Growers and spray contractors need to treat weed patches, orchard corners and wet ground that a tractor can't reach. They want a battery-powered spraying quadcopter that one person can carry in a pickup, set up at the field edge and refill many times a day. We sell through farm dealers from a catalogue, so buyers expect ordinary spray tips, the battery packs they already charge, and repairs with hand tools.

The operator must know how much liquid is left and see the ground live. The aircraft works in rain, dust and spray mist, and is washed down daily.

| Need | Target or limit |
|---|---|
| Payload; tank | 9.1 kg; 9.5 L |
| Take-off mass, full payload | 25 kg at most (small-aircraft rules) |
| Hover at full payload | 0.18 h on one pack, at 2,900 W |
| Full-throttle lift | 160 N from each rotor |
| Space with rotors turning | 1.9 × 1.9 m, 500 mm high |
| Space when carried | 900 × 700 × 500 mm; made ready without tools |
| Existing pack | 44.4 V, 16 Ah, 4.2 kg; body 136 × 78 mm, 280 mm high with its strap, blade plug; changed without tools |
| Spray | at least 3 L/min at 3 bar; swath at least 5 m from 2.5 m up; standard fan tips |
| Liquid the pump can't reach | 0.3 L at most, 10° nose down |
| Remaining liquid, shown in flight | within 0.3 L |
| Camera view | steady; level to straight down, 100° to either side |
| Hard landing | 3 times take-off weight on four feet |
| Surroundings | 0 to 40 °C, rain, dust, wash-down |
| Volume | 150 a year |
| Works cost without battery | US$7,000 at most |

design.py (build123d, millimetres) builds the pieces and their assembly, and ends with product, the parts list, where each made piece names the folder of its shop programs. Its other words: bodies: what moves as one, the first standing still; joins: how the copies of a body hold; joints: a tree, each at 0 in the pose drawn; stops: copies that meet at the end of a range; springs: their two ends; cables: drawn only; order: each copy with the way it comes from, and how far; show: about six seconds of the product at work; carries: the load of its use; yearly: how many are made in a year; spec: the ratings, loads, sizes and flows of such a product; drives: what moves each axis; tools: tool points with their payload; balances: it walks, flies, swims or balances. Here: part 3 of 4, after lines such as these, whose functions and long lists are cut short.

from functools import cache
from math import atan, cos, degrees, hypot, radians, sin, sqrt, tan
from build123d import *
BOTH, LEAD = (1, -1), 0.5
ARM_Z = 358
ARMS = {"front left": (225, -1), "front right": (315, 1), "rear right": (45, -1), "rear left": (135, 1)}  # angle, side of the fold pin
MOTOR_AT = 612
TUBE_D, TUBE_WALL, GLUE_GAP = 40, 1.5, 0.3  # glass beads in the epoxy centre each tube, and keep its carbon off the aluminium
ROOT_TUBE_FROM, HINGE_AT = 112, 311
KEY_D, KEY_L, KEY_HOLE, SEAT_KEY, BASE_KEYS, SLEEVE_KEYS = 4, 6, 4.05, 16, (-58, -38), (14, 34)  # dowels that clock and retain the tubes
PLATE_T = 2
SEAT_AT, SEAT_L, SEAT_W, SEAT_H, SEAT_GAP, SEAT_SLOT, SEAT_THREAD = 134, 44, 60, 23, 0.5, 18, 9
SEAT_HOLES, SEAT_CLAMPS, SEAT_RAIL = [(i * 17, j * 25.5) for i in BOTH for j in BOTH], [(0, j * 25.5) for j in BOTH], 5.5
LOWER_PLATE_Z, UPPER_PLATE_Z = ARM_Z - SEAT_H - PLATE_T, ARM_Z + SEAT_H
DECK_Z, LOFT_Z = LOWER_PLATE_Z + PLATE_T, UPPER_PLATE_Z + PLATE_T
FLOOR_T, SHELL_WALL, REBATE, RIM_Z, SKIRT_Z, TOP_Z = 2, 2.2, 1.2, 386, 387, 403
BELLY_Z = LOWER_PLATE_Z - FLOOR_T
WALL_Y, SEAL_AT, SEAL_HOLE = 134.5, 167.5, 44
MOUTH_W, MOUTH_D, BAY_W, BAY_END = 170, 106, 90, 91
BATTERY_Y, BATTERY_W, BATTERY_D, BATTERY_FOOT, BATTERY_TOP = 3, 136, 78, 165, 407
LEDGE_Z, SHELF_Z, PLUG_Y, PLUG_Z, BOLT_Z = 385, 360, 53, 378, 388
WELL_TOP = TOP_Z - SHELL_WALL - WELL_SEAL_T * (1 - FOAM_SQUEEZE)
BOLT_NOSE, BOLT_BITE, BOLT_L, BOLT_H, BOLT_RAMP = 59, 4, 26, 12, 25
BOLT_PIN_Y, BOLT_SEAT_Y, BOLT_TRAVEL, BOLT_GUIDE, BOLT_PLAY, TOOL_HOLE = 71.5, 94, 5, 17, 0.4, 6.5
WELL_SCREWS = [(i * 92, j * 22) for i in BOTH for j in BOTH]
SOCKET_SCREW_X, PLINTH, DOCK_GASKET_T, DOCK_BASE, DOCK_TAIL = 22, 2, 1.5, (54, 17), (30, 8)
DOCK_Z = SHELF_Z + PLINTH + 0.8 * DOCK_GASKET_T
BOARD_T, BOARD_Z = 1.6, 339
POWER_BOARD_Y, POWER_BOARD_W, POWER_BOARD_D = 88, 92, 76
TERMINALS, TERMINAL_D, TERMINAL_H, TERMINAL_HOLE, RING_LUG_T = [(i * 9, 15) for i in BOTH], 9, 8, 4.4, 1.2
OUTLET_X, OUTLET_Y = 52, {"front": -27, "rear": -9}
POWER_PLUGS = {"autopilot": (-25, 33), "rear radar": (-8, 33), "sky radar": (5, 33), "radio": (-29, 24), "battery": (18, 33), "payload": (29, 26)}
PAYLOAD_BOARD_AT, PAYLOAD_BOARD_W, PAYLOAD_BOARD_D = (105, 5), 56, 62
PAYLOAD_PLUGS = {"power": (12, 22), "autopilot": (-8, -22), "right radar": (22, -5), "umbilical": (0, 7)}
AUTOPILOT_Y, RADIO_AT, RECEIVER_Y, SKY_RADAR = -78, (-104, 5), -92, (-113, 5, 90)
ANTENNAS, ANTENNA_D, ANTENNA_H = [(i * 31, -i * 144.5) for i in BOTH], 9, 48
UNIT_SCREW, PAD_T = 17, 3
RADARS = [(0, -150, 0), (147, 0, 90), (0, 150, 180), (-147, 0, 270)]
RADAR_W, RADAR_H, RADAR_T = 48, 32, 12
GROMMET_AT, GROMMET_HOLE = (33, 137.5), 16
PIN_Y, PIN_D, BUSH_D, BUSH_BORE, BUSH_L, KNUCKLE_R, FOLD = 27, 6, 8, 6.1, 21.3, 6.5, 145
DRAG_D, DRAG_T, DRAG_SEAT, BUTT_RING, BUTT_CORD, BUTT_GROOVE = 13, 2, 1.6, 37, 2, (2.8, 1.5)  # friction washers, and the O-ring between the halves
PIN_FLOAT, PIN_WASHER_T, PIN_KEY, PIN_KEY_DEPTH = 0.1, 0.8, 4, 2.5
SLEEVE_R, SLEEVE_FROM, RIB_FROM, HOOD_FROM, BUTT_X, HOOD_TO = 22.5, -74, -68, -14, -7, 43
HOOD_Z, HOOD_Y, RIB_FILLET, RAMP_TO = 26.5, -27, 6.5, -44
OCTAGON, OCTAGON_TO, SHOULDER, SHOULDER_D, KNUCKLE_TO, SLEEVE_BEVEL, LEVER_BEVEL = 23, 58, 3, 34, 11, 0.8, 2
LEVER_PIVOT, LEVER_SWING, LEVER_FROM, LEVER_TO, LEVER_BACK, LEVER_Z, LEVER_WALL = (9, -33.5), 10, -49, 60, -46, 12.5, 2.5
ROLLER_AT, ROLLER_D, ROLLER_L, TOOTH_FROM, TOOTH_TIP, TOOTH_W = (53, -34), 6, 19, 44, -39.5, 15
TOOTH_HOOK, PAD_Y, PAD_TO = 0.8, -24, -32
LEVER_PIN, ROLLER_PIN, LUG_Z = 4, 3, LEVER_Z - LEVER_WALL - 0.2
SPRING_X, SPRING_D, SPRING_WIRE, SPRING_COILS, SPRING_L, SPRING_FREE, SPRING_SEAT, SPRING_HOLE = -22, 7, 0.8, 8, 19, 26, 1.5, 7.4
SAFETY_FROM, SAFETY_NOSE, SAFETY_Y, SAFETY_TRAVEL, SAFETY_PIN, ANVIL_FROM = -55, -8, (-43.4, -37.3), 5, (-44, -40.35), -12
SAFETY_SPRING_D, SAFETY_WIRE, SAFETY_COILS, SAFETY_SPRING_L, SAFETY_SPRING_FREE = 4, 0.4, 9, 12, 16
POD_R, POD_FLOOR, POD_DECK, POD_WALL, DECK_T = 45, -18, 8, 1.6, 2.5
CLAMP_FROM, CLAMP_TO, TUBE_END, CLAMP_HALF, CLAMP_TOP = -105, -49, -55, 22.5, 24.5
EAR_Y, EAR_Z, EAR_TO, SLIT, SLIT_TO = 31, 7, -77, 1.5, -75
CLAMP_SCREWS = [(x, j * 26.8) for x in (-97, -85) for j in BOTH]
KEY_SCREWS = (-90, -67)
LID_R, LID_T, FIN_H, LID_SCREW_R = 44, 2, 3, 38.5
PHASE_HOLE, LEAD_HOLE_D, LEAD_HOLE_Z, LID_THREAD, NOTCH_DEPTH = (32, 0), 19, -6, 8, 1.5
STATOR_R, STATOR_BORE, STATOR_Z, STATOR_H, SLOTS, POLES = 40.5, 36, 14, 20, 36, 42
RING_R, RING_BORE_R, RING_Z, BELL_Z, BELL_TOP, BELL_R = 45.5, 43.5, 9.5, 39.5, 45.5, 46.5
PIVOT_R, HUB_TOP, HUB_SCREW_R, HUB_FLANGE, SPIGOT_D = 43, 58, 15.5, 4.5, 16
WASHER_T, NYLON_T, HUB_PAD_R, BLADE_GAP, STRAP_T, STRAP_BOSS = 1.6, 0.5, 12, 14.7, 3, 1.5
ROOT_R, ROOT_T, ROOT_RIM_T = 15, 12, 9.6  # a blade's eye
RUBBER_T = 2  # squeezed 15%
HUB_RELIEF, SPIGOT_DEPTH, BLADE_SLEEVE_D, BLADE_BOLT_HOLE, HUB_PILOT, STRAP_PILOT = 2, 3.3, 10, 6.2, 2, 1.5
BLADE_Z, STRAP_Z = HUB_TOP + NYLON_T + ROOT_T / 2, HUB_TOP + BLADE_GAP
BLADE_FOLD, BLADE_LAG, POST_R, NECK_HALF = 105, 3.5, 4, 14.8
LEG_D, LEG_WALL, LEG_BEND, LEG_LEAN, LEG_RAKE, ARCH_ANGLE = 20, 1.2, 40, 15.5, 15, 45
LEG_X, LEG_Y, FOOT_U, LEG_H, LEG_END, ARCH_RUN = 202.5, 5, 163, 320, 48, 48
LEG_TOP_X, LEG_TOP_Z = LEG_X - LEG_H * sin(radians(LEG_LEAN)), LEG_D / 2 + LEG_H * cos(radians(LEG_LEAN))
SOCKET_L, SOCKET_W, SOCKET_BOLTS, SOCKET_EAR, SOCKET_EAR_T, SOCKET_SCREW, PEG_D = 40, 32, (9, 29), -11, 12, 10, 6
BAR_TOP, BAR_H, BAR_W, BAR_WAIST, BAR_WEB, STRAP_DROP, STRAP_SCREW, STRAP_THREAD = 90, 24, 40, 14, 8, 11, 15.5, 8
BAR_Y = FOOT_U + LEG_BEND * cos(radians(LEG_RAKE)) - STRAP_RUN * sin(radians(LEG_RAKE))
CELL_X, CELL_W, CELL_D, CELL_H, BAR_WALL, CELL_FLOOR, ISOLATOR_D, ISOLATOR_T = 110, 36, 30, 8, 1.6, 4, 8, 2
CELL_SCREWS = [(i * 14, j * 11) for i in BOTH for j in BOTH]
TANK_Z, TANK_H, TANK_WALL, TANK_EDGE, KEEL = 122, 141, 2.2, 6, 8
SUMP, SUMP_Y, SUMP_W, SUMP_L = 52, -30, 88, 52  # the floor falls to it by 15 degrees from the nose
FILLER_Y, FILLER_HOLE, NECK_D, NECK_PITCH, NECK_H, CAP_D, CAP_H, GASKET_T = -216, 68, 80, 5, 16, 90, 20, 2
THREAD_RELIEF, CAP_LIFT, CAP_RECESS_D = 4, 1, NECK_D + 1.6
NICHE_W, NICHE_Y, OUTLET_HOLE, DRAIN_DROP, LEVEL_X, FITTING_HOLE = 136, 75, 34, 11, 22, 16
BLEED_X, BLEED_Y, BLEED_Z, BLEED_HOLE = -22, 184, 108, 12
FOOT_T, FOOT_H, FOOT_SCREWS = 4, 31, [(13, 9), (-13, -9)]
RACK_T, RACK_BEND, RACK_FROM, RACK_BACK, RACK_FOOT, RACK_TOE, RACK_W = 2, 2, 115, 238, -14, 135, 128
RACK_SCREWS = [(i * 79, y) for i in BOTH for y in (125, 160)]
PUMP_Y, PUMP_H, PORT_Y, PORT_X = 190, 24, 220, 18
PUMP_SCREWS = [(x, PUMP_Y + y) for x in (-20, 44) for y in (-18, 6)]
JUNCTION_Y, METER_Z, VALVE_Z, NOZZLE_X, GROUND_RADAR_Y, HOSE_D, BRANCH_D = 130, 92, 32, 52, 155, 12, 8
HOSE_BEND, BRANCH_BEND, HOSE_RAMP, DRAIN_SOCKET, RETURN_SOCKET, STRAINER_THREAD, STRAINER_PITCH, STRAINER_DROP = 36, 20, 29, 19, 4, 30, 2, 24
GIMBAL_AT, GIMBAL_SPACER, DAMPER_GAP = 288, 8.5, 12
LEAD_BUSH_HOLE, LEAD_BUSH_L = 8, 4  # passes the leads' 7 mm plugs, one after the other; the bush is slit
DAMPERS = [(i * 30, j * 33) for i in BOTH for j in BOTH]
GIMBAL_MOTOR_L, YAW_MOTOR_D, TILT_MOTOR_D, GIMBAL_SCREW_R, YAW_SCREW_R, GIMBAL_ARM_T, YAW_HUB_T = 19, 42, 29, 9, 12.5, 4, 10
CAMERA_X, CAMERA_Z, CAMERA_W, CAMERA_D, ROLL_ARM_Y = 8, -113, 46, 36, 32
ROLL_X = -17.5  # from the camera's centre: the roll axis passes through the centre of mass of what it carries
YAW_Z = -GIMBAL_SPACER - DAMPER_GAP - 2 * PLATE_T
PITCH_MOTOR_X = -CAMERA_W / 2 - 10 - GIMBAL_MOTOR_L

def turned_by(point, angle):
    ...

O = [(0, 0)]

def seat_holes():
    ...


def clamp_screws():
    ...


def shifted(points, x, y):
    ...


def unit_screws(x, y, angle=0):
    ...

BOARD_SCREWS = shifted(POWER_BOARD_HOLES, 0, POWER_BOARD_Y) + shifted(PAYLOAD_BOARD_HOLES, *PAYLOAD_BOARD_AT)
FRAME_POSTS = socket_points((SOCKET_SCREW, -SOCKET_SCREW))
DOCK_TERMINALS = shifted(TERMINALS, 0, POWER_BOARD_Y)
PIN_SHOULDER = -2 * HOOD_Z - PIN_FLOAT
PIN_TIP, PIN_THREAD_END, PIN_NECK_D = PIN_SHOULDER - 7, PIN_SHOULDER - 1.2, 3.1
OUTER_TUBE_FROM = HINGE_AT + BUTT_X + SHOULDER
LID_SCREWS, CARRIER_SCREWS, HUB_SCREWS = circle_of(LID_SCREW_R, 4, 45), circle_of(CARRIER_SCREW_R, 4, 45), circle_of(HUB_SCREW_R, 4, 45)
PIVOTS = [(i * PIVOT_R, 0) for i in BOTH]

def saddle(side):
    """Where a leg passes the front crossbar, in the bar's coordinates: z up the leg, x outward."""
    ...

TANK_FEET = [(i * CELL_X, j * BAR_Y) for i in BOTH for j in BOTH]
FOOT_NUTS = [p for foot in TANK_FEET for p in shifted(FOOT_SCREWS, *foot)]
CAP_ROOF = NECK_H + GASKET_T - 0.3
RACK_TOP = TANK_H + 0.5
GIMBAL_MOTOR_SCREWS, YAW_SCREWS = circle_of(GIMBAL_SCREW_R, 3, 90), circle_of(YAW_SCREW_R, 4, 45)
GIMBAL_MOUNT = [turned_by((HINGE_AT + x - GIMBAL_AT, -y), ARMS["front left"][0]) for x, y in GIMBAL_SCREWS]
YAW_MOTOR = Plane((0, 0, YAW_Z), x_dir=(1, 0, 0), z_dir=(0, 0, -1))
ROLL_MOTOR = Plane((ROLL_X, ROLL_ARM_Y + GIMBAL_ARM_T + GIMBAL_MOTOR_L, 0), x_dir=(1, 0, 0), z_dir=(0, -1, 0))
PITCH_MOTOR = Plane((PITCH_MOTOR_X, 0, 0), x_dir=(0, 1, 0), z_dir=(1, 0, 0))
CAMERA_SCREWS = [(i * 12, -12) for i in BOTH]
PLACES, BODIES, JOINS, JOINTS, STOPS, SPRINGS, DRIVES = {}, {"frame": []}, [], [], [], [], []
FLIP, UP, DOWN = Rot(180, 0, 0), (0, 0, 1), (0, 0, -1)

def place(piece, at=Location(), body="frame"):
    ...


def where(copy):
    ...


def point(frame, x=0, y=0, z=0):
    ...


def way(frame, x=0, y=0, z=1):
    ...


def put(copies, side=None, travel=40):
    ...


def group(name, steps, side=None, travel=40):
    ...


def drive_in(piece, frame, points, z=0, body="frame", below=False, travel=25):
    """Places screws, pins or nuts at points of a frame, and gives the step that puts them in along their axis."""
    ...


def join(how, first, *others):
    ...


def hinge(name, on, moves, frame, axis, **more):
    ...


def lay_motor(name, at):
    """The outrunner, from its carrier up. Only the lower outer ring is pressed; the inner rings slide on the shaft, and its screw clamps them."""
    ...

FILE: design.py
def lay_propeller(name, at):
    rotor, hand = f"{name} rotor", -ARMS[name][1]
    at = at * Rot(0, 0, 90)
    hub = place("Propeller hub", at, rotor)
    steps = [put(hub, UP), drive_in("Cap screw M4x12", at, HUB_SCREWS, BELL_TOP + HUB_FLANGE, rotor),
             drive_in("Blade sleeve", at, PIVOTS, HUB_TOP - HUB_PILOT, rotor), drive_in("Nylon washer", at, PIVOTS, HUB_TOP, rotor)]
    blades = [place("Anticlockwise blade" if hand > 0 else "Clockwise blade", at * Pos(i * PIVOT_R, 0, BLADE_Z) * Rot(0, 0, 90 - i * (90 - BLADE_LAG)), f"{name} blade {k}") for k, i in enumerate(BOTH, 1)]
    steps += [put(blades, UP), drive_in("Nylon washer", at, PIVOTS, BLADE_Z + ROOT_T / 2, rotor), drive_in("Rubber washer", at, PIVOTS, (BLADE_Z + ROOT_T / 2 + NYLON_T + STRAP_Z - RUBBER_T) / 2, rotor)]
    for k, (i, blade) in enumerate(zip(BOTH, blades)):
        joint, ends = f"{name} blade {k + 1}", [-BLADE_FOLD - BLADE_LAG, BLADE_FOLD - BLADE_LAG]
        hinge(joint, rotor, joint, where(blade), [0, 0, i], range=ends, holds_by=[steps[-2]["put"][k], blade])
        STOPS.extend({"joint": joint, "at": end, "between": [blade, hub]} for end in ends)
    return steps + [put(place("Blade strap", at * Pos(0, 0, STRAP_Z), rotor), UP), drive_in("Cap screw M6x30", at, PIVOTS, STRAP_Z + STRAP_T + STRAP_BOSS, rotor, travel=40)]


def arm_frame(name):
    return Pos(0, 0, ARM_Z) * Rot(0, 0, ARMS[name][0])


def hinge_frame(name):
    """The same halves serve left and right, turned over."""
    return arm_frame(name) * Pos(HINGE_AT, 0, 0) * (FLIP if ARMS[name][1] < 0 else Location())


def lay_lock(name, base):
    """The lever with its roller, its safety catch and their springs; gives the steps, and the roller."""
    knee, side, lock, slide = hinge_frame(name), ARMS[name][1], f"{name} lever", f"{name} catch"
    lever, roller, catch = place("Lock lever", knee, lock), place("Lock roller", knee * Pos(*ROLLER_AT, -ROLLER_L / 2), lock), place("Safety catch", knee, slide)
    roller_pin, catch_pin = (place("Dowel 3x24", knee * Pos(*at, -12), lock) for at in (ROLLER_AT, SAFETY_PIN))
    pivot = place("Dowel 4x24", knee * Pos(*LEVER_PIVOT, -12))
    seat, catch_seat = knee * Pos(SPRING_X, HOOD_Y + SPRING_SEAT, 0) * Rot(90, 0, 0), knee * Pos(*SAFETY_PIN) * Pos(ROLLER_PIN / 2, 0) * Rot(0, 90, 0)
    spring, catch_spring, back = place("Latch spring", seat), place("Safety spring", catch_seat, lock), way(knee, -1, 0, 0)
    join("press", lever, roller_pin, catch_pin)
    join("press", base, pivot)
    SPRINGS.extend([{"copy": spring, "from": ["frame", point(seat)], "to": [lock, point(seat, z=SPRING_L)]},
                    {"copy": catch_spring, "from": [lock, point(catch_seat)], "to": [slide, point(catch_seat, z=SAFETY_SPRING_L)]}])
    hinge(lock, "frame", lock, knee * Pos(*LEVER_PIVOT), [0, 0, -side], range=[0, LEVER_SWING], after={slide: SAFETY_TRAVEL})
    JOINTS.append({"name": slide, "type": "slide", "on": lock, "moves": slide, "at": point(catch_seat), "axis": back, "range": [0, SAFETY_TRAVEL]})
    STOPS.extend([*({"joint": lock, "at": a, "between": [lever, base]} for a in (0, LEVER_SWING)), *({"joint": slide, "at": a, "between": [catch, catch_pin]} for a in (0, SAFETY_TRAVEL))])
    steps = [put(lever), put(roller, way(knee, 0, 1, 0)), put(roller_pin, UP), put(catch, way(knee, 0, 1, 0)), put(catch_spring, back), put(catch_pin, UP)]
    return [put(spring, way(seat)), *group(f"{name} lock", steps, way(seat)), put(pivot, UP, 45)], roller


def lay_arm(name):
    """An arm from its root tube to its motor; gives the steps, and the root tube."""
    at, knee, side, arm = arm_frame(name), hinge_frame(name), ARMS[name][1], f"{name} arm"
    end, out, flank = at * Pos(MOTOR_AT, 0, 0), way(at, 1, 0, 0), knee * Rot(90, 0, 0)
    pod, lid, controller = place("Motor pod", end, arm), place("Pod lid", end * Pos(0, 0, POD_FLOOR), arm), place("Speed controller", end * Pos(0, 0, POD_FLOOR), arm)
    bush = place("Cable bush", end * Pos(TUBE_END, 0, LEAD_HOLE_Z) * Rot(0, 90, 0), arm)
    join("glue", lid, controller)
    join("press", pod, bush)
    pod_steps = [put(pod), put(bush, way(at, -1, 0, 0), 70), *group(f"{name} motor", lay_motor(name, end), UP), drive_in("Button screw M4x8", end, CARRIER_SCREWS, POD_DECK - DECK_T, arm, True, 40),
                 *group(f"{name} lid", [put(lid), put(controller, UP)], DOWN), drive_in("Button screw M3x8", end, LID_SCREWS, POD_FLOOR - LID_T, arm, True)]
    sleeve, tube = place("Hinge sleeve", knee, arm), place("Outer tube", at * Pos(OUTER_TUBE_FROM, 0, 0), arm)
    pin = [(HINGE_AT, side * PIN_Y)]
    bushes = [drive_in("Hinge bush", at, pin, 0, arm, i < 0) for i in BOTH]
    washers = [drive_in("Friction washer", at, pin, i * (OCTAGON - DRAG_SEAT), arm, i < 0) for i in BOTH]
    butt = place("Butt ring", knee * Pos(BUTT_X + BUTT_GROOVE[1] - BUTT_CORD / 2, 0, 0) * Rot(0, 90, 0), arm)
    keys = drive_in("Dowel 4x6", flank, [(x, 0) for x in SLEEVE_KEYS], OCTAGON - KEY_L, arm)
    join("press", sleeve, *[step["put"][0] for step in bushes], *keys["put"])
    join("glue", sleeve, tube, butt)
    join("clamp", tube, pod)
    outer_steps = [put(sleeve), *bushes, put(tube, out, 80), keys, put(butt, way(at, -1, 0, 0)), *group(f"{name} pod", pod_steps, out, 70),
                   drive_in("Button screw M4x8", end, [(x, 0) for x in KEY_SCREWS], CLAMP_TOP, arm), drive_in("Cap screw M4x14", end, CLAMP_SCREWS, EAR_Z, arm), *washers]
    base, root = place("Gimbal hinge base" if name == "front left" else "Hinge base", knee), place("Root tube", at * Pos(ROOT_TUBE_FROM, 0, 0))
    keys = drive_in("Dowel 4x6", flank, [(x, 0) for x in BASE_KEYS], -PAD_Y - KEY_L)
    join("glue", base, root)
    join("press", base, *keys["put"])
    lock_steps, roller = lay_lock(name, base)
    freed = {f"{name} catch": SAFETY_TRAVEL, f"{name} lever": LEVER_SWING, **{f"{name} blade {k}": 90 - BLADE_LAG for k in (1, 2)}}
    # The lock holds the arm out; anywhere else the two friction washers hold it with about 3 N m
    hinge(f"{name} fold", "frame", arm, knee * Pos(0, PIN_Y), [0, 0, side], range=[0, FOLD], after=freed, holds_by=[roller, sleeve])
    STOPS.extend({"joint": f"{name} fold", "at": a, "between": [sleeve, base]} for a in (0, FOLD))
    return [put(base), put(root, way(at, -1, 0, 0), 80), keys, *group(f"{name} outer arm", outer_steps, out, 70),
            drive_in("Hinge pin", at, pin, HOOD_Z, travel=70), drive_in("Washer M4", at, pin, HOOD_Z + PIN_SHOULDER, below=True),
            drive_in("Lock nut M4", at, pin, HOOD_Z + PIN_SHOULDER - PIN_WASHER_T, below=True), *lock_steps], root


GIMBAL = Pos(*point(arm_frame("front left"), GIMBAL_AT, 0, -HOOD_Z))
CAMERA = GIMBAL * Pos(CAMERA_X, 0, CAMERA_Z)


def lay_gimbal():
    def motor(size, frame, joint, on, span, rated):
        parts = [place(f"{size} motor stator", frame, on), place(f"{size} motor rotor", frame, joint)]
        hinge(joint, on, joint, frame, way(frame), range=span)
        DRIVES.append({"joint": joint, "by": parts, "rated": rated, "peak": round(1.5 * rated, 3), "speed": 100})
        return parts

    def screws(frame, z, body):
        return drive_in("Button screw M2.5x8", frame, GIMBAL_MOTOR_SCREWS, z, body, z < 0, 12)

    yaw_at, roll_at, pitch_at, face = GIMBAL * YAW_MOTOR.location, CAMERA * ROLL_MOTOR.location, CAMERA * PITCH_MOTOR.location, GIMBAL_MOTOR_L + 3
    yaw, roll, pitch = motor("Yaw", yaw_at, "yaw", "frame", [-150, 150], 0.1), motor("Tilt", roll_at, "roll", "yaw", [-40, 40], 0.04), motor("Tilt", pitch_at, "pitch", "roll", [-25, 90], 0.04)
    lower, top = place("Gimbal lower plate", GIMBAL * Pos(0, 0, YAW_Z)), place("Gimbal top plate", GIMBAL * Pos(0, 0, -GIMBAL_SPACER - PLATE_T))
    dampers = [place("Damper", GIMBAL * Pos(x, y, YAW_Z + PLATE_T + DAMPER_GAP / 2)) for x, y in DAMPERS]
    join("snap", lower, *dampers)
    join("snap", top, *dampers)
    back = CAMERA * Plane.ZX.location
    head = [put(lower), put(yaw, DOWN), drive_in("Button screw M2.5x6", yaw_at, YAW_SCREWS, -PLATE_T, below=True, travel=12), put(place("Yaw arm", GIMBAL, "yaw"), DOWN), screws(yaw_at, face, "yaw"),
            put(roll, (0, -1, 0)), screws(roll_at, -3, "yaw"), put(place("Roll arm", CAMERA, "roll"), (0, -1, 0)), screws(roll_at, face, "roll"),
            *group("camera head", [put(pitch), put(place("Camera bracket", CAMERA, "pitch"), (1, 0, 0)), screws(pitch_at, face, "pitch"), put(place("Camera", CAMERA, "pitch"), (0, -1, 0)),
                                   drive_in("Button screw M2.5x8", back, CAMERA_SCREWS, CAMERA_D / 2 + 3, "pitch")], (0, -1, 0), 70), screws(pitch_at, -3, "roll")]
    bush = place("Lead bush", GIMBAL * Pos(0, 0, HOOD_Z - TUBE_D / 2 - LEAD - LEAD_BUSH_L))
    join("press", "Gimbal hinge base-1", bush)
    return [put(bush, DOWN, 15), put(place("Gimbal spacer", GIMBAL * Rot(0, 0, ARMS["front left"][0])), DOWN), *group("gimbal mount", [put(top), put(dampers, DOWN)], DOWN),
            drive_in("Cap screw M3x16", GIMBAL, GIMBAL_MOUNT, -GIMBAL_SPACER - PLATE_T, below=True), *group("gimbal", head, DOWN)]


def lay_dock():
    """The battery's well, with its socket and its bolt."""
    well, bolt = place("Battery well"), place("Battery bolt", Pos(0, BOLT_NOSE, BOLT_Z), "battery bolt")
    seat = Pos(0, BOLT_SEAT_Y, BOLT_Z + 5) * Rot(90, 0, 0)
    across = Pos(0, BOLT_PIN_Y, BOLT_Z + 5) * Rot(0, 90, 0)
    spring, pin = place("Latch spring", seat), drive_in("Cap screw M3x40", across, O, BOLT_GUIDE, travel=90)  # a cross pin: its lock nut is only run home
    plug = place("Blanking plug", across * Pos(0, 0, BAY_W / 2 + 2) * FLIP)
    join("press", well, plug)
    SPRINGS.append({"copy": spring, "from": ["frame", point(seat)], "to": ["battery bolt", point(seat, z=SPRING_L)]})
    JOINTS.append({"name": "battery bolt", "type": "slide", "on": "frame", "moves": "battery bolt", "at": [0, BOLT_PIN_Y, BOLT_Z + 5], "axis": [0, 1, 0], "range": [0, BOLT_TRAVEL]})
    STOPS.extend({"joint": "battery bolt", "at": a, "between": [bolt, *pin["put"]]} for a in (0, BOLT_TRAVEL))
    return [put(well), put(place("Dock gasket", Pos(0, PLUG_Y, SHELF_Z + PLINTH)), UP, 60), put(place("Dock socket", Pos(0, PLUG_Y, DOCK_Z)), UP, 70),
            drive_in("Button screw M3x10", Location(), [(i * SOCKET_SCREW_X, PLUG_Y) for i in BOTH], SHELF_Z - 2, below=True),
            put(spring, (0, -1, 0)), put(bolt, (0, -1, 0)), pin, drive_in("Lock nut M3", across, O, -BOLT_GUIDE, below=True, travel=12), put(plug, (1, 0, 0), 15)]


def lay_body():
    """Frame, avionics and arms. The plugs that come later lie under windows of the upper plate, or beyond its edge."""
    world, shell, lower, upper = Location(), place("Shell"), place("Lower plate", Pos(0, 0, LOWER_PLATE_Z)), place("Upper plate", Pos(0, 0, UPPER_PLATE_Z))
    seals = [place("Root seal", arm_frame(name) * Pos(SEAL_AT, 0, 0) * Rot(0, 90, 0)) for name in ARMS]
    grommet, belly = place("Grommet", Pos(*GROMMET_AT, BELLY_Z)), place("Belly panel", Pos(0, 0, BELLY_Z))
    join("glue", shell, belly)
    join("snap", belly, grommet)
    join("snap", shell, *seals)
    standoffs = put([place("Standoff", Pos(x, y, LOWER_PLATE_Z)) for x, y in BOARD_SCREWS], DOWN)
    join("press", lower, *standoffs["put"])  # self-clinching
    seats = [place("Arm seat", arm_frame(name) * Pos(SEAT_AT, 0, -SEAT_H)) for name in ARMS]
    pad, autopilot = place("Autopilot pad", Pos(0, AUTOPILOT_Y, DECK_Z)), place("Autopilot", Pos(0, AUTOPILOT_Y, DECK_Z + PAD_T))
    join("glue", pad, lower, autopilot)
    power_board, terminals = place("Power board", Pos(0, POWER_BOARD_Y, BOARD_Z)), drive_in("Terminal post", world, DOCK_TERMINALS, BOARD_Z + BOARD_T)
    join("solder", power_board, *terminals["put"])
    steps = [put(shell), put(belly, DOWN), *[put(seal, way(arm_frame(name), 1, 0, 0), 15) for seal, name in zip(seals, ARMS)], put(grommet, DOWN),
             put([place("Radar", Pos(x, y, LOWER_PLATE_Z) * Rot(0, 0, angle)) for x, y, angle in RADARS], UP, 70), drive_in("Antenna", world, ANTENNAS, LOWER_PLATE_Z, travel=70),
             drive_in("Button screw M3x6", world, [p for radar in RADARS for p in unit_screws(*radar)] + ANTENNAS, BELLY_Z, below=True),
             *group("deck", [put(lower), standoffs, put(seats, UP), drive_in("Button screw M4x8", world, seat_holes(), LOWER_PLATE_Z, below=True),
                             put(place("Radio", Pos(*RADIO_AT, DECK_Z) * Rot(0, 0, 90)), UP), drive_in("Button screw M3x6", world, unit_screws(*RADIO_AT, 90), LOWER_PLATE_Z, below=True),
                             put(pad, UP), put(autopilot, UP)], UP, 70),
             *group("power board", [put(power_board), terminals], UP, 60), put(place("Payload board", Pos(*PAYLOAD_BOARD_AT, BOARD_Z)), UP, 60),
             drive_in("Button screw M3x6", world, BOARD_SCREWS, BOARD_Z + BOARD_T, travel=60)]
    for name, seat in zip(ARMS, seats):
        arm_steps, root = lay_arm(name)
        cap = place("Arm seat cap", arm_frame(name) * Pos(SEAT_AT, 0, SEAT_H) * FLIP)
        key = place("Dowel 4x6", where(cap) * Pos(SEAT_KEY, 0, 0))
        join("clamp", root, seat, cap)
        join("press", cap, key)
        steps += group(f"{name} arm", arm_steps, way(arm_frame(name), 1, 0, 0), 80) + group(f"{name} cap", [put(cap), put(key, UP)], UP)
    lugs, (x, y, angle) = BOARD_Z + BOARD_T + TERMINAL_H, SKY_RADAR
    loft_steps = [put(upper), *group("dock", lay_dock(), UP, 70), drive_in("Tapping screw 2.9x9.5", world, WELL_SCREWS, UPPER_PLATE_Z, below=True),
                  put([place("Satellite receiver", Pos(0, RECEIVER_Y, LOFT_Z)), place("Height radar", Pos(x, y, LOFT_Z) * Rot(0, 0, angle))], UP),
                  drive_in("Button screw M3x6", world, unit_screws(0, RECEIVER_Y) + unit_screws(*SKY_RADAR), UPPER_PLATE_Z, below=True),
                  put([place("Frame post", Pos(x, y, DECK_Z)) for x, y in FRAME_POSTS], DOWN), drive_in("Button screw M4x8", world, FRAME_POSTS, LOFT_Z)]
    return steps + [drive_in("Cap screw M5x30", world, clamp_screws(), UPPER_PLATE_Z - SEAT_RAIL, travel=45), drive_in("Ring lug", world, DOCK_TERMINALS, lugs, travel=50),
                    *group("upper deck", loft_steps, UP, 70), drive_in("Button screw M4x8", world, seat_holes(), LOFT_Z), drive_in("Button screw M5x8", world, DOCK_TERMINALS, lugs + RING_LUG_T, travel=60)]


def lay_cover():
    """It goes on when every lead is plugged in."""
    rim, mouth_seal, cover = place("Rim seal", Pos(0, 0, RIM_Z)), place("Well seal", Pos(0, 0, WELL_TOP)), place("Cover")
    join("glue", "Shell-1", rim)
    join("glue", "Battery well-1", mouth_seal)
    join("snap", "Shell-1", cover)
    return [put([rim, mouth_seal], UP), put(cover, UP)]


TANK = Pos(0, LEG_Y, TANK_Z)
OUTLET = TANK * Pos(-PORT_X, SUMP_Y, -SUMP)
HALF_TURNS = [Pos(0, LEG_Y, 0) * Rot(0, 0, angle) for angle in (0, 180)]
LEG = Plane((LEG_X, 0, LEG_D / 2), x_dir=(0, 1, 0), z_dir=(cos(radians(LEG_LEAN)), 0, sin(radians(LEG_LEAN)))).location


def lay_tank():
    tank, neck = place("Tank", TANK), place("Filler neck", TANK * Pos(0, FILLER_Y, TANK_H))
    niche = TANK * Pos(0, NICHE_Y, 0) * Plane.ZX.location
    outlet, strainer = place("Tank outlet", OUTLET), place("Strainer", OUTLET, "strainer")
    level, bleed = place("Level sensor", TANK * Pos(LEVEL_X, SUMP_Y, -SUMP) * FLIP), place("Return fitting", niche * Pos(BLEED_Z, BLEED_X, 0))
    JOINTS.append({"name": "strainer", "type": "screw", "on": "frame", "moves": "strainer", "at": point(OUTLET), "axis": [0, 0, -1], "pitch": STRAINER_PITCH, "range": [0, 1440], "comes_out": True})
    STOPS.append({"joint": "strainer", "at": 0, "between": [strainer, outlet]})
    nuts = [drive_in("Rivet nut", TANK, FOOT_NUTS, below=True), drive_in("Rivet nut", TANK, RACK_SCREWS, TANK_H)]
    feet = [place("Tank foot", TANK * Pos(x, y, 0)) for x, y in TANK_FEET]
    inserts = drive_in("Insert M4", TANK, TANK_FEET, -FOOT_H, below=True)
    join("weld", tank, neck, outlet, level, bleed)  # spin-welded
    join("crimp", tank, *nuts[0]["put"], *nuts[1]["put"])
    JOINS.extend([insert, foot, "press"] for insert, foot in zip(inserts["put"], feet))  # knurled, and pressed in hot
    pump, meter, valve = place("Pump", TANK * Pos(0, PUMP_Y, RACK_TOP + RACK_T)), place("Flowmeter", TANK * Pos(PORT_X, PORT_Y, METER_Z)), place("Spray valve", TANK * Pos(PORT_X, PORT_Y, VALVE_Z))
    nozzles = [place("Nozzle", TANK * Pos(i * NOZZLE_X, PORT_Y, RACK_FOOT - RACK_T)) for i in BOTH]
    straight = [place("Pump hose", TANK * Pos(PORT_X, PORT_Y, METER_Z + 11)), place("Meter hose", TANK * Pos(PORT_X, PORT_Y, VALVE_Z + 11))]
    # Every hose end is held by the collet and sealed by the O-ring of a push-in port
    join("press", straight[0], pump, meter)
    join("press", straight[1], meter, valve)
    rack = [put(place("Pump rack", TANK)), put(nozzles, DOWN), drive_in("Thin nut M12", TANK, [(i * NOZZLE_X, PORT_Y) for i in BOTH], RACK_FOOT),
            put(place("Height radar", TANK * Pos(0, GROUND_RADAR_Y, RACK_FOOT - RACK_T) * FLIP), DOWN), drive_in("Button screw M3x6", TANK, unit_screws(0, GROUND_RADAR_Y), RACK_FOOT),
            put(pump, UP), drive_in("Button screw M4x8", TANK, PUMP_SCREWS, RACK_TOP, below=True),
            put(place("Payload junction", TANK * Pos(0, JUNCTION_Y, RACK_TOP + RACK_T)), UP), drive_in("Button screw M3x6", TANK, unit_screws(0, JUNCTION_Y), RACK_TOP, below=True),
            *[{"put": [copy], "path": [[0, 0, -14], [0, -110, 0]]} for copy in (straight[0], meter, straight[1], valve)],
            drive_in("Button screw M3x8", TANK * Plane.ZX.location, [(z, PORT_X + i * 9) for z in (METER_Z, VALVE_Z) for i in BOTH], RACK_BACK + RACK_T)]
    aft = lambda x, y, z: TANK * Plane((x, y, z), x_dir=(0, 1, 0), z_dir=(1, 0, 0)).location
    hoses = {place("Suction hose", aft(-PORT_X, SUMP_Y + DRAIN_SOCKET, -SUMP - DRAIN_DROP)): (outlet, pump), place("Return hose", aft(BLEED_X, NICHE_Y + RETURN_SOCKET, BLEED_Z)): (bleed, pump)}
    for piece, i, nozzle in zip(("Short branch hose", "Long branch hose"), BOTH, nozzles):
        hoses[place(piece, TANK * Plane((PORT_X + i * 6, PORT_Y, VALVE_Z), x_dir=(i, 0, 0), z_dir=(0, -i, 0)).location)] = (valve, nozzle)
    for hose, ends in hoses.items():
        join("press", hose, *ends)
    screen, gasket, cap = place("Fill screen", where(neck) * Pos(0, 0, NECK_H - 2)), place("Cap gasket", where(neck) * Pos(0, 0, CAP_ROOF - GASKET_T), "cap"), place("Tank cap", where(neck), "cap")
    vent = place("Vent valve", where(neck), "cap")
    join("snap", cap, vent)
    JOINTS.append({"name": "cap", "type": "screw", "on": "frame", "moves": "cap", "at": point(where(neck)), "axis": [0, 0, 1], "pitch": NECK_PITCH, "range": [0, 900], "comes_out": True})
    STOPS.append({"joint": "cap", "at": 0, "between": [gasket, neck]})
    return [put(tank), put(neck, UP), put([outlet, strainer], DOWN), put(level, DOWN), put(bleed, (0, 1, 0)), *nuts, put(feet, DOWN), inserts, drive_in("Button screw M4x12", TANK, FOOT_NUTS, -FOOT_T, below=True),
            *group("spray unit", rack, (0, 1, 0), 140), drive_in("Button screw M4x8", TANK, RACK_SCREWS, RACK_TOP + RACK_T), *[{"put": [hose], "in_place": "threaded"} for hose in hoses],
            put(screen, UP, 60), *group("cap", [put(cap), put(vent, UP, 15), put(gasket, DOWN)], UP)]


def lay_undercarriage():
    """Legs, crossbars with their load cells, and the tank on them."""
    steps, legs, bolts, w = [], [], [(0, y) for y in SOCKET_BOLTS], SOCKET_W / 2
    for k, half in enumerate(HALF_TURNS):
        legs.append(place("Leg", half * LEG))
        leg_steps = [put(legs[-1])]
        for j in BOTH:
            at = half * Pos(LEG_TOP_X, j * LEG_END, LEG_TOP_Z) * Rot(0, 0, 90 - 90 * j)
            socket, across = place("Leg socket", at), at * Rot(0, 90 * j, 0)
            leg_steps += [{"put": [socket], "path": [[0, -j * (1 - 2 * k) * (SOCKET_L + 1), 0], [0, 0, 40]]}, drive_in("Washer M4", across, bolts, w), drive_in("Cap screw M4x40", across, bolts, w + PIN_WASHER_T, travel=50),
                          drive_in("Washer M4", across, bolts, -w, below=True), drive_in("Lock nut M4", across, bolts, -w - PIN_WASHER_T, below=True)]
        steps += group(f"leg {k + 1}", leg_steps, DOWN)
    steps.append(drive_in("Button screw M4x25", Location(), FRAME_POSTS, BELLY_Z - SOCKET_EAR_T, below=True, travel=30))
    steps += group("tank", lay_tank(), DOWN, 330)
    for k, half in enumerate(HALF_TURNS):
        at = half * Pos(0, -BAR_Y, BAR_TOP)
        bar, cells = place("Crossbar", at), [(i * CELL_X, 0) for i in BOTH]
        steps += group(f"crossbar {k + 1}", [put(bar), drive_in("Load cell", at, cells, 1 - CELL_H), drive_in("Button screw M2.5x10", at, [p for c in cells for p in shifted(CELL_SCREWS, *c)], -1),
                                             drive_in("Isolator", at, cells, 1 - ISOLATOR_T)], way(at, 0, -0.24, -0.97), 100)
        for i in BOTH:
            seat = at * saddle(i).location
            strap = place("Leg strap", seat)
            join("clamp", legs[k if i > 0 else 1 - k], strap, bar)
            steps += [put(strap, way(seat, 1, 0, 0)), drive_in("Button screw M3x12", seat * Plane.YZ.location, [(j * STRAP_SCREW, 0) for j in BOTH], 5)]
        under = 1 - CELL_H - ISOLATOR_T
        steps += [drive_in("Isolator", at, cells, 1 - CELL_H, below=True), drive_in("Washer M4", at, cells, under, below=True), drive_in("Button screw M4x16", at, cells, under - PIN_WASHER_T, below=True)]
    return steps


def lay_battery():
    case, head = (place(piece, Pos(0, BATTERY_Y, 0), "battery") for piece in ("Battery", "Battery head"))
    join("glue", case, head)
    JOINTS.append({"name": "battery", "type": "slide", "on": "frame", "moves": "battery", "at": [0, BATTERY_Y, LEDGE_Z], "axis": [0, 0, 1], "range": [0, TOP_Z - BATTERY_FOOT + 5], "comes_out": True,
                   "after": {"battery bolt": BOLT_TRAVEL}, "holds_by": ["Battery bolt-1", head]})
    STOPS.append({"joint": "battery", "at": 0, "between": [head, "Battery well-1"]})
    return [{**put([case, head], UP, 260), "aside": {"Battery bolt-1": [0, BOLT_TRAVEL, 0]}}]


@cache
def order():
    return lay_body() + lay_undercarriage() + lay_gimbal() + lay_cover() + [step for name in ARMS for step in lay_propeller(name, arm_frame(name) * Pos(MOTOR_AT, 0, 0))] + lay_battery()


def copies(piece, shape):
    order()
    return [at * shape for at in PLACES[piece]]


# ---------------------------------------------------------------- wiring

def cable(d, finish, *corners, bend=3.2):
    """A cable along corners (body, point), or points of the frame, each rounded to bend diameters."""
    corners = [(c[0], Vector(c[1])) if isinstance(c[0], str) else ("frame", Vector(c)) for c in corners]
    ways = [(b[1] - a[1]).normalized() for a, b in zip(corners, corners[1:])]
    through = [(*corners[0], ways[0])]
    for (body, at), before, after in zip(corners[1:], ways, ways[1:]):
        back = bend * d * tan(radians(before.get_angle(after)) / 2)
        through += [(body, at - before * back, before), (body, at + after * back, after)][:2 if back > 0.3 else 1]
    through.append((*corners[-1], ways[-1]))
    return {"d": d, "finish": finish, "through": [[body, [round(v, 2) for v in at], [round(v, 3) for v in along]] for body, at, along in through]}


COIL_FROM, COIL_STEP, COIL_QUARTERS = HINGE_AT + 55, 20, 7


def along_arm(name, z, radius, start):
    """From the mouth of the root tube to the speed controller; a coil in the outer tube pays out the 55 that the fold takes."""
    at, arm, side = arm_frame(name), f"{name} arm", ARMS[name][1]
    coil = [turned_by((radius, 0), start + 90 * k) for k in range(COIL_QUARTERS + 1)]
    return [point(at, ROOT_TUBE_FROM + 25, 0, z), point(at, HINGE_AT - 90, -side * 9, z), point(at, HINGE_AT - 22, side * 9, z), (arm, point(at, HINGE_AT + 22, side * 9, z)),
            *[(arm, point(at, COIL_FROM + COIL_STEP * k, side * a, b)) for k, (a, b) in enumerate(coil)],
            *[(arm, point(at, MOTOR_AT + x, 0, LEAD_HOLE_Z + z / 2 + 0.5 - drop)) for x, drop in ((-70, 0), (-42, 0), (-26, 5))]]

def cell_lead(i, j):
    """From the underside of a load cell, along the tank's floor and up its niche to the junction box; it is unplugged there."""
    x, y, floor, box = i * (CELL_X + 6 + j * 2), j * BAR_Y, -3, RACK_TOP + RACK_T + 8 + j * 3
    low, turn_in = BAR_TOP - BAR_H - TANK_Z, NICHE_Y + 24 + j * 2
    return [point(TANK, *p) for p in ((i * (CELL_X + 14), y, BAR_TOP + 1 - CELL_H - TANK_Z), (i * (CELL_X + 14), y, low), (x, y - j * 30, low), (x, y - j * 45, floor), (x, turn_in, floor), (i * 48, turn_in, floor),
                                      (i * 48, turn_in, box), (i * 12, turn_in, box), (i * 12, JUNCTION_Y - 12, box))]


def to_gimbal(ahead, z):
    """Out along the front left root tube, and down through its bush to the yaw motor's slip ring."""
    arm = arm_frame("front left")
    return [point(arm, *p) for p in ((ROOT_TUBE_FROM + 25, -10, z - 2), (GIMBAL_AT - 40, -9, z), (GIMBAL_AT + ahead, 0, z), (GIMBAL_AT + ahead, 0, YAW_Z - HOOD_Z - 2))]


def wiring():
    order()
    black, red, grey, board = "black rubber", "red plastic", "grey plastic", BOARD_Z + BOARD_T
    px, py = PAYLOAD_BOARD_AT
    power_plug, payload_plug = lambda name, z=board: (POWER_PLUGS[name][0], POWER_BOARD_Y + POWER_PLUGS[name][1], z), lambda name, z=board: (px + PAYLOAD_PLUGS[name][0], py + PAYLOAD_PLUGS[name][1], z)
    cables = []
    for name, (angle, _) in ARMS.items():
        i, pod = 1 if "right" in name else -1, arm_frame(name) * Pos(MOTOR_AT, 0, 0)
        if "rear" in name:
            power = [(i * (OUTLET_X - 8), POWER_BOARD_Y + OUTLET_Y["rear"], board + 4), (i * 74, POWER_BOARD_Y + OUTLET_Y["rear"], 348)]
            signal = [(i * 14, AUTOPILOT_Y + 22, 352), (i * 14, -45, 352), (i * 75, -45, 358), (i * 75, 70, 366)]
        else:
            power = [(i * (OUTLET_X - 8), POWER_BOARD_Y + OUTLET_Y["front"], board + 4), (i * 84, POWER_BOARD_Y + OUTLET_Y["front"], 347), (i * 84, 25, 361), (i * 84, -80, 358)]
            signal = [(i * 47, AUTOPILOT_Y + 12, 351), (i * 64, AUTOPILOT_Y + 12, 356)]
        cables += [cable(7, black, *power, *along_arm(name, -5, 17.5, -60)), cable(3, grey, *signal, *along_arm(name, 6, 17, 120)),
                   cable(6, red, *[(f"{name} arm", point(pod, *PHASE_HOLE, z)) for z in (POD_FLOOR + 13, STATOR_Z - 3)])]
    cables += [cable(2.5, grey, *cell_lead(i, j)) for i in BOTH for j in BOTH]
    gimbal, nose, (rx, ry), lug = arm_frame("front left"), AUTOPILOT_Y - 22, RADIO_AT, board + TERMINAL_H + 3.75
    box = point(TANK, 44, JUNCTION_Y, RACK_TOP + RACK_T + 8)
    cables += [cable(7, colour, (x, PLUG_Y + DOCK_TAIL[1] / 2, lug), (x, y - 18, lug)) for colour, (x, y) in zip((red, black), DOCK_TERMINALS)]
    cables += [cable(2.5, black, (rx + 15, ry + j * 28, 338), (rx + 15, j * 56, 338), (-53, j * 97, 338), *path, (x, y - j * ANTENNA_D / 2, 338))
               for j, path, (x, y) in zip((-1, 1), ([(-44, -116, 338), (12, -122, 338)], [(-52, 122, 338)]), ANTENNAS)]  # coaxial leads
    cables += [
        cable(3, grey, (0, PLUG_Y + DOCK_TAIL[1] / 2, lug), (0, 112, lug), power_plug("battery", 356), power_plug("battery")),  # the pack's CAN pair
        cable(3, red, power_plug("autopilot"), power_plug("autopilot", 374), (-92, 50, 368), (-92, -62, 366), (-62, -74, 346), (-47, -74, 346)),  # 5 V, 12 V, CAN and battery voltage to the autopilot
        cable(3, red, power_plug("radio"), power_plug("radio", 362), (-66, 78, 362), (rx + 10, 52, 345), (rx + 10, ry + 28, 345)),  # the radio's own 12 V
        cable(4, red, power_plug("payload"), power_plug("payload", 362), (62, 84, 366), (px - 18, 42, 366), payload_plug("power", 366), payload_plug("power")),  # pump supply and 12 V to the payload board
        cable(3, grey, (47, -74, 346), (px - 20, -60, 346), (px - 20, -38, 358), payload_plug("autopilot", 364), payload_plug("autopilot")),  # autopilot to payload board
        cable(3, grey, (-47, -60, 343), (rx + 10, -44, 343), (rx + 10, ry - 28, 343)),  # autopilot to radio
        cable(3, grey, (40, -88, DECK_Z + 20), (40, -88, LOFT_Z + 12), (25, -88, LOFT_Z + 12)),  # satellite receiver
        cable(3, grey, (0, nose, 346), (0, RADARS[0][1] + RADAR_T / 2, 346)),  # front radar
        cable(3, grey, (RADARS[3][0] + RADAR_T / 2, 0, 358), (-98, 0, 358), (-98, -52, 355), (-30, -45, 344), (-30, AUTOPILOT_Y + 22, 344)),  # left radar
        cable(3, grey, (RADARS[1][0] - RADAR_T / 2, 0, 358), payload_plug("right radar", 358), payload_plug("right radar")),  # right radar
        cable(3, grey, (-8, RADARS[2][1] - RADAR_T / 2, 356), power_plug("rear radar", 356), power_plug("rear radar")),  # rear radar
        cable(3, grey, (*SKY_RADAR[:2], LOFT_Z), (*SKY_RADAR[:2], 372), (-88, 46, 376), (-40, 100, 377), (-14, 114, 366), power_plug("sky radar", 366), power_plug("sky radar")),  # sky radar
        cable(3, grey, (-47, -84, 346), (-62, -84, 348), *to_gimbal(1.5, 2)),  # the gimbal's 12 V and CAN
        cable(3, grey, (rx + 15, ry - 28, 348), (rx + 15, -44, 348), point(gimbal, ROOT_TUBE_FROM - 14, -10, -6), *to_gimbal(-1.5, -1.5)),  # video
        cable(6, black, payload_plug("umbilical"), payload_plug("umbilical", 374), (90, 46, 374), (58, 84, 374), (*GROMMET_AT, 374), (*GROMMET_AT, box[2] + 39),
              (box[0] + 31, box[1], box[2] + 39), (box[0] + 31, *box[1:]), box),  # the umbilical hangs in a slack loop, and is not weighed
        cable(4, black, point(TANK, -10, JUNCTION_Y + 12, RACK_TOP + 10), point(TANK, -10, PUMP_Y - 24, RACK_TOP + 10)),  # pump
    ]
    for x, path in ((6, [(6, JUNCTION_Y, METER_Z), (PORT_X, PORT_Y - 40, METER_Z), (PORT_X, PORT_Y - 12, METER_Z)]), (2, [(2, JUNCTION_Y, VALVE_Z), (PORT_X, PORT_Y - 60, VALVE_Z), (PORT_X, PORT_Y - 44, VALVE_Z)]),
                    (-2, [(-2, JUNCTION_Y, 20), (0, GROUND_RADAR_Y, 5), (0, GROUND_RADAR_Y, RACK_FOOT - RACK_T)]),
                    (-6, [(-6, JUNCTION_Y, 60), (LEVEL_X, NICHE_Y + 20, -KEEL), (LEVEL_X, SUMP_Y + SUMP_L, -SUMP - 7), (LEVEL_X, SUMP_Y + 6, -SUMP - 7)])):
        cables.append(cable(3, grey, *[point(TANK, *p) for p in [(x, JUNCTION_Y, RACK_TOP + RACK_T), *path]]))
    under, roll = YAW_Z - GIMBAL_MOTOR_L - GIMBAL_ARM_T - 4, ROLL_MOTOR.origin.Y - 4
    return cables + [
        cable(3, black, *[("yaw", point(GIMBAL, *p)) for p in ((0, 0, under + 10), (0, 0, under), (0, roll - 22, under), (CAMERA_X + ROLL_X, roll, under - 22), (CAMERA_X + ROLL_X, roll, CAMERA_Z + TILT_MOTOR_D / 2))]),
        cable(3, black, *[("roll", point(CAMERA, *p)) for p in ((ROLL_X - 10, ROLL_ARM_Y + 8, 10.5), (ROLL_X - 22, ROLL_ARM_Y + 6, 15), (PITCH_MOTOR_X + 4, 24, 15), (PITCH_MOTOR_X + 4, 8, 12))]),
        cable(3, black, *[("pitch", point(CAMERA, x)) for x in (PITCH_MOTOR_X + GIMBAL_MOTOR_L - 3, -CAMERA_W / 2)]),
    ]


def thread(male, d, pitch, start, end):
    return {"male": male, "d": d, "pitch": pitch, "from": list(start), "to": list(end)}


def tapped(d, centres, start, end):
    return [thread(False, d, {2.5: 0.45, 3: 0.5, 4: 0.7}[d], (x, y, start), (x, y, end)) for x, y in centres]


def every(joint, value, end=""):
    return {f"{name} {joint}": value for name in ARMS if end in name}


def stowed_blades():
    """Each pair lies along its arm, and leans away from the arm beside it."""
    return {f"{name} blade {k}": 100 if (k == 2) == ("right" in name) else 78 if "front" in name else 81 for name in ARMS for k in (1, 2)}


PAYLOAD, THRUST = 9.1, 160

PIECES = {
    "Shell": {"folder": "shell", "material": "ASA", "finish": "#ece8ea plastic"},
    "Belly panel": {"folder": "belly_panel", "material": "ASA", "finish": "#ece8ea plastic"},
    "Cover": {"folder": "cover", "material": "ASA", "finish": "#ece8ea plastic"},
    "Battery well": {"folder": "battery_well", "material": "PA12", "finish": "#ece8ea plastic"},
    "Battery bolt": {"folder": "battery_bolt", "material": "PA12", "finish": "#ece8ea plastic"},
    "Rim seal": {"folder": "rim_seal", "material": "foam", "finish": "#ece8ea foam"},
    "Well seal": {"folder": "well_seal", "material": "foam", "finish": "#ece8ea foam"},
    "Dock gasket": {"folder": "dock_gasket", "material": "rubber EPDM", "finish": "black rubber"},
    "Lower plate": {"folder": "lower_plate", "material": "aluminium 6061-T6", "finish": "black paint"},
    "Upper plate": {"folder": "upper_plate", "material": "aluminium 6061-T6", "finish": "black paint"},
    "Frame post": {"folder": "frame_post", "material": "aluminium 6061-T6", "finish": "black anodised"},
    "Arm seat": {"folder": "arm_seat", "material": "aluminium 6061-T6", "finish": "black anodised"},
    "Arm seat cap": {"folder": "arm_seat_cap", "material": "aluminium 6061-T6", "finish": "black anodised"},
    "Power board": {"folder": "power_board", "material": "FR4", "finish": "green plastic"},
    "Payload board": {"folder": "payload_board", "material": "FR4", "finish": "green plastic"},
    "Autopilot pad": {"folder": "autopilot_pad", "material": "foam", "finish": "dark grey foam"},
    "Hinge base": {"folder": "hinge_base", "material": "aluminium 6061-T6", "finish": "black anodised"},
    "Gimbal hinge base": {"folder": "gimbal_hinge_base", "material": "aluminium 6061-T6", "finish": "black anodised"},
    "Hinge sleeve": {"folder": "hinge_sleeve", "material": "aluminium 6061-T6", "finish": "black anodised"},
    "Hinge pin": {"folder": "hinge_pin", "material": "alloy steel 42CrMo4", "finish": "blackened steel", "threads": [thread(True, 4, 0.7, (0, 0, PIN_TIP), (0, 0, PIN_THREAD_END))]},
    "Hinge bush": {"folder": "hinge_bush", "material": "acetal (POM)", "finish": "black plastic"},
    "Lock lever": {"folder": "lock_lever", "material": "aluminium 6061-T6", "finish": "black anodised"},
    "Lock roller": {"folder": "lock_roller", "material": "stainless steel 303", "finish": "stainless steel"},
    "Latch spring": {"folder": "latch_spring", "material": "stainless steel 304", "finish": "stainless steel"},
    "Safety catch": {"folder": "safety_catch", "material": "PA12", "finish": "black plastic"},
    "Safety spring": {"folder": "safety_spring", "material": "stainless steel 304", "finish": "stainless steel"},
    "Motor pod": {"folder": "motor_pod", "material": "aluminium 6061-T6", "finish": "black anodised"},
    "Pod lid": {"folder": "pod_lid", "material": "aluminium 6061-T6", "finish": "black anodised"},
    "Stator carrier": {"folder": "stator_carrier", "material": "aluminium 6061-T6", "finish": "aluminium"},
    "Bearing spacer": {"folder": "bearing_spacer", "material": "aluminium 6061-T6", "finish": "aluminium"},
    "Rotor shaft": {"folder": "rotor_shaft", "material": "stainless steel 303", "finish": "stainless steel"},
    "Bell": {"folder": "bell", "material": "aluminium 6061-T6", "finish": "black anodised"},
    "Propeller hub": {"folder": "propeller_hub", "material": "aluminium 6061-T6", "finish": "black anodised"},
    "Blade strap": {"folder": "blade_strap", "material": "aluminium 6061-T6", "finish": "black anodised"},
    "Blade sleeve": {"folder": "blade_sleeve", "material": "stainless steel 303", "finish": "stainless steel"},
    "Anticlockwise blade": {"folder": "anticlockwise_blade", "material": "PA6-GF30", "finish": "#242424 plastic"},
    "Clockwise blade": {"folder": "clockwise_blade", "material": "PA6-GF30", "finish": "#242424 plastic"},
    "Leg": {"folder": "leg", "material": "aluminium 6061-T6", "finish": "black paint"},
    "Leg socket": {"folder": "leg_socket", "material": "PA12", "finish": "#ece6d2 plastic"},
    "Crossbar": {"folder": "crossbar", "material": "aluminium 6061-T6", "finish": "#ece8ea paint"},
    "Leg strap": {"folder": "leg_strap", "material": "PA12", "finish": "#ece6d2 plastic"},
    "Tank": {"folder": "tank", "material": "HDPE", "finish": "#c4bfc4 plastic"},
    "Filler neck": {"folder": "filler_neck", "material": "HDPE", "finish": "#c4bfc4 plastic", "threads": [thread(True, NECK_D, NECK_PITCH, (0, 0, THREAD_RELIEF), (0, 0, NECK_H))]},
    "Tank cap": {"folder": "tank_cap", "material": "acetal (POM)", "finish": "#202020 plastic", "threads": [thread(False, NECK_D, NECK_PITCH, (0, 0, THREAD_RELIEF), (0, 0, CAP_ROOF - THREAD_RELIEF))]},
    "Cap gasket": {"folder": "cap_gasket", "material": "rubber FKM", "finish": "black rubber"},
    "Tank foot": {"folder": "tank_foot", "material": "PA12", "finish": "#ece6d2 plastic"},
    "Pump rack": {"folder": "pump_rack", "material": "aluminium 5052-H32", "finish": "black anodised"},
    "Gimbal spacer": {"folder": "gimbal_spacer", "material": "PA12", "finish": "black plastic"},
    "Gimbal top plate": {"folder": "gimbal_top_plate", "material": "aluminium 5052-H32", "finish": "black anodised"},
    "Gimbal lower plate": {"folder": "gimbal_lower_plate", "material": "aluminium 5052-H32", "finish": "black anodised"},
    "Yaw arm": {"folder": "yaw_arm", "material": "PA12", "finish": "black plastic"},
    "Roll arm": {"folder": "roll_arm", "material": "PA12", "finish": "black plastic"},
    "Camera bracket": {"folder": "camera_bracket", "material": "PA12", "finish": "black plastic"},
    "Root tube": {"bought": "carbon fibre tube 40 h9 x 37, ground, cut to 189 and drilled", "material": "carbon fibre", "finish": "#333335 plastic", "grams": 53},
    "Outer tube": {"bought": "carbon fibre tube 40 h9 x 37, ground, cut to 250 and drilled", "material": "carbon fibre", "finish": "#333335 plastic", "grams": 71},
    "Stator": {"bought": "frameless brushless outrunner motor 8120, 36 slots and 42 poles, 100 rpm/V, 44.4 V 2700 W", "material": "electrical steel", "finish": "copper", "grams": 370},
    "Magnet ring": {"bought": "frameless brushless outrunner motor 8120, 36 slots and 42 poles, 100 rpm/V, 44.4 V 2700 W", "material": "steel", "finish": "black paint", "grams": 205},
    "Speed controller": {"bought": "speed controller 12S 80 A, field-oriented, potted", "material": "aluminium", "finish": "black plastic", "grams": 75},
    "Battery": {"bought": "lithium polymer battery 12S 44.4 V 16 Ah with protection board, thermistor, CAN fuel gauge and blade plug", "material": "aluminium", "finish": "#d4d2d4 paint", "grams": 3950},
    "Battery head": {"bought": "lithium polymer battery 12S 44.4 V 16 Ah with protection board, thermistor, CAN fuel gauge and blade plug", "material": "PC", "finish": "#222222 plastic", "grams": 250},
    "Dock socket": {"bought": "blade connector socket 60 V 250 A with spark suppression, two data contacts and potted 8 AWG leads", "material": "PA6-GF30", "finish": "black plastic", "grams": 45, "threads": tapped(3, [(i * SOCKET_SCREW_X, 0) for i in BOTH], 0, 8)},
    "Ring lug": {"bought": "crimp ring lug 10 mm2 for M5, tinned", "material": "copper", "finish": "tin", "grams": 3},
    "Terminal post": {"bought": "board terminal post M5, 150 A and 300 A peak, tinned", "material": "brass", "finish": "tin", "grams": 4, "threads": [thread(False, 5, 0.8, (0, 0, TERMINAL_H), (0, 0, 0.5))]},
    "Autopilot": {"bought": "flight controller module 5 V 3 W, three inertial units and barometer, on its carrier", "material": "aluminium", "finish": "#e07020 paint", "grams": 75},
    "Radio": {"bought": "radio and video link module 900 MHz and 2.4 GHz with camera port and two antenna ports, 12 V 6 W", "material": "ABS", "finish": "dark grey plastic", "grams": 60, "threads": tapped(3, unit_screws(0, 0), 0, 6)},
    "Antenna": {"bought": "stub antenna 900 MHz and 2.4 GHz with coaxial lead", "material": "ABS", "finish": "black plastic", "grams": 6, "threads": tapped(3, O, 0, 6)},
    "Satellite receiver": {"bought": "RTK satellite receiver module with patch antenna and compass, 5 V 1 W", "material": "ABS", "finish": "black plastic", "grams": 48, "threads": tapped(3, unit_screws(0, 0), 0, 6)},
    "Radar": {"bought": "wide-angle radar sensor 77 GHz, 12 V 2 W", "material": "PBT", "finish": "dark grey plastic", "grams": 28, "threads": tapped(3, unit_screws(0, 0), 0, 6)},
    "Height radar": {"bought": "height radar sensor 60 GHz, 12 V 2 W", "material": "PBT", "finish": "dark grey plastic", "grams": 28, "threads": tapped(3, unit_screws(0, 0), 0, 6)},
    "Payload junction": {"bought": "sealed junction and load-cell summing box with 17-pole plug, IP67", "material": "PA6", "finish": "black plastic", "grams": 32, "threads": tapped(3, unit_screws(0, 0), 0, 6)},
    "Load cell": {"bought": "strain-gauge load cell 10 kg with overload stop", "material": "aluminium", "finish": "#3a3a3a paint", "grams": 20},
    "Pump": {"bought": "diaphragm pump 8 L/min 5 bar, brushless, 44 V 60 W, self-venting, with bypass", "material": "PP", "finish": "black plastic", "grams": 390, "threads": tapped(4, shifted(PUMP_SCREWS, 0, -PUMP_Y), 0, 8)},
    "Flowmeter": {"bought": "flowmeter 0.5 to 10 L/min, 5 V, 12 mm push-in", "material": "acetal", "finish": "black plastic", "grams": 35, "threads": [thread(False, 3, 0.5, (i * 9, RACK_BACK - PORT_Y, 0), (i * 9, RACK_BACK - PORT_Y - 8, 0)) for i in BOTH]},
    "Spray valve": {"bought": "solenoid valve 12 V 5 W, normally shut, push-in 12 and 2 x 8", "material": "acetal", "finish": "black plastic", "grams": 85, "threads": [thread(False, 3, 0.5, (i * 9, RACK_BACK - PORT_Y, 0), (i * 9, RACK_BACK - PORT_Y - 8, 0)) for i in BOTH]},
    "Nozzle": {"bought": "spray nozzle with drip valve and fan tip 110-05, 1.9 L/min at 3 bar", "material": "acetal", "finish": "black plastic", "grams": 16, "threads": [thread(True, 12, 1.75, (0, 0, 0), (0, 0, 14))]},
    "Tank outlet": {"bought": "weld-in sump strainer 50 mesh with screw-out screen, 12 mm push-in", "material": "HDPE", "finish": "white plastic", "grams": 14,
                    "threads": [thread(False, STRAINER_THREAD, STRAINER_PITCH, (0, 0, -STRAINER_DROP), (0, 0, 8 - STRAINER_DROP))]},
    "Strainer": {"bought": "weld-in sump strainer 50 mesh with screw-out screen, 12 mm push-in", "material": "PP", "finish": "white plastic", "grams": 14,
                 "threads": [thread(True, STRAINER_THREAD, STRAINER_PITCH, (0, 0, -STRAINER_DROP), (0, 0, 7 - STRAINER_DROP))]},
    "Return fitting": {"bought": "spin-weld tank fitting, 8 mm push-in", "material": "HDPE", "finish": "white plastic", "grams": 3},
    "Level sensor": {"bought": "spin-weld float switch 5 V", "material": "HDPE", "finish": "white plastic", "grams": 12},
    "Fill screen": {"bought": "filler strainer basket 67", "material": "PP", "finish": "white plastic", "grams": 10},
    "Suction hose": {"bought": "polyurethane hose 12 x 8", "material": "TPU", "finish": "clear", "grams": 29, "flexible": True, "tube": HOSE_D},
    "Pump hose": {"bought": "polyurethane hose 12 x 8", "material": "TPU", "finish": "clear", "grams": 3, "flexible": True, "tube": HOSE_D},
    "Meter hose": {"bought": "polyurethane hose 12 x 8", "material": "TPU", "finish": "clear", "grams": 3, "flexible": True, "tube": HOSE_D},
    "Short branch hose": {"bought": "polyurethane hose 8 x 5", "material": "TPU", "finish": "clear", "grams": 2, "flexible": True, "tube": BRANCH_D},
    "Long branch hose": {"bought": "polyurethane hose 8 x 5", "material": "TPU", "finish": "clear", "grams": 3, "flexible": True, "tube": BRANCH_D},
    "Return hose": {"bought": "polyurethane hose 8 x 5", "material": "TPU", "finish": "clear", "grams": 5, "flexible": True, "tube": BRANCH_D},
    "Yaw motor stator": {"bought": "gimbal motor 3510, brushless, 12 V, with driver, magnetic encoder and slip ring", "material": "aluminium", "finish": "black paint", "grams": 32, "threads": tapped(2.5, YAW_SCREWS, 0, 6)},
    "Yaw motor rotor": {"bought": "gimbal motor 3510, brushless, 12 V, with driver, magnetic encoder and slip ring", "material": "aluminium", "finish": "black paint", "grams": 28, "threads": tapped(2.5, GIMBAL_MOTOR_SCREWS, GIMBAL_MOTOR_L, GIMBAL_MOTOR_L - 6)},
    "Tilt motor stator": {"bought": "gimbal motor 2208, brushless, 12 V, with driver, magnetic encoder and slip ring", "material": "aluminium", "finish": "black paint", "grams": 21, "threads": tapped(2.5, GIMBAL_MOTOR_SCREWS, 0, 6)},
    "Tilt motor rotor": {"bought": "gimbal motor 2208, brushless, 12 V, with driver, magnetic encoder and slip ring", "material": "aluminium", "finish": "black paint", "grams": 18, "threads": tapped(2.5, GIMBAL_MOTOR_SCREWS, GIMBAL_MOTOR_L, GIMBAL_MOTOR_L - 6)},
    "Camera": {"bought": "camera 1080p with inertial sensor, 12 V 2 W", "material": "aluminium", "finish": "#262626 paint", "grams": 70, "threads": [thread(False, 2.5, 0.45, (x, CAMERA_D / 2, z), (x, CAMERA_D / 2 - 6, z)) for z, x in CAMERA_SCREWS]},
    "Damper": {"bought": "rubber damping ball 17", "material": "silicone", "finish": "black rubber", "grams": 3},
    "Grommet": {"bought": "split rubber grommet 16 x 6", "material": "rubber EPDM", "finish": "black rubber", "grams": 1},
    "Root seal": {"bought": "sealing grommet 44 x 40", "material": "silicone", "finish": "#ece8ea plastic", "grams": 2},
    "Cable bush": {"bought": "split rubber cable bush 19 x 12.5 x 12", "material": "rubber EPDM", "finish": "black rubber", "grams": 2},
    "Lead bush": {"bought": "split rubber cable bush 8 x 6 x 4", "material": "rubber EPDM", "finish": "black rubber", "grams": 0.2},
    "Blanking plug": {"bought": "rubber blanking plug 6.5", "material": "rubber EPDM", "finish": "black rubber", "grams": 0.2},
    "Isolator": {"bought": "rubber isolator bush 8 x 12 with sleeve for M4", "material": "rubber EPDM", "finish": "black rubber", "grams": 0.7},
    "Rubber washer": {"bought": "rubber washer 20 x 10 x 2", "material": "rubber EPDM", "finish": "black rubber", "grams": 0.6},
    "Friction washer": {"bought": "polyurethane washer 13 x 6 x 2, 90 Shore A", "material": "TPU", "finish": "black rubber", "grams": 0.3},
    "Wave washer": {"bought": "wave spring washer for a 24 mm bearing, 0.3 thick", "material": "stainless spring steel 301", "finish": "stainless steel", "grams": 0.3, "flexible": True},
    "Butt ring": {"bought": "ORING 37x2", "material": "rubber EPDM"},
    "Vent valve": {"bought": "duckbill vent valve for a 4 mm hole", "material": "rubber FKM", "finish": "black rubber", "grams": 0.2},
    "Rivet nut": {"bought": "closed-end sealing rivet nut M4", "material": "stainless steel 316", "finish": "stainless steel", "grams": 2, "threads": tapped(4, O, 0.5, -10.5)},
    "Bearing outer ring": {"bought": "BEARING 6901"},
    "Bearing inner ring": {"bought": "BEARING 6901"},
    "Standoff": {"bought": "STANDOFF M3x6"},
    "Washer M8": {"bought": "ISO7089 M8"},
    "Nylon washer": {"bought": "nylon shim washer 20 x 10.5 x 0.5", "material": "PA6", "finish": "black plastic", "grams": 0.15},
    "Lock nut M3": {"bought": "ISO10511 M3"},
    "Lock nut M4": {"bought": "ISO10511 M4"},
    "Washer M4": {"bought": "ISO7089 M4"},
    "Thin nut M12": {"bought": "ISO4035 M12"},
    "Insert M4": {"bought": "INSERT M4x6"},
    "Dowel 3x24": {"bought": "ISO2338 3x24", "finish": "stainless steel"},
    "Dowel 4x6": {"bought": "ISO2338 4x6", "finish": "stainless steel"},
    "Dowel 4x24": {"bought": "ISO2338 4x24", "finish": "stainless steel"},
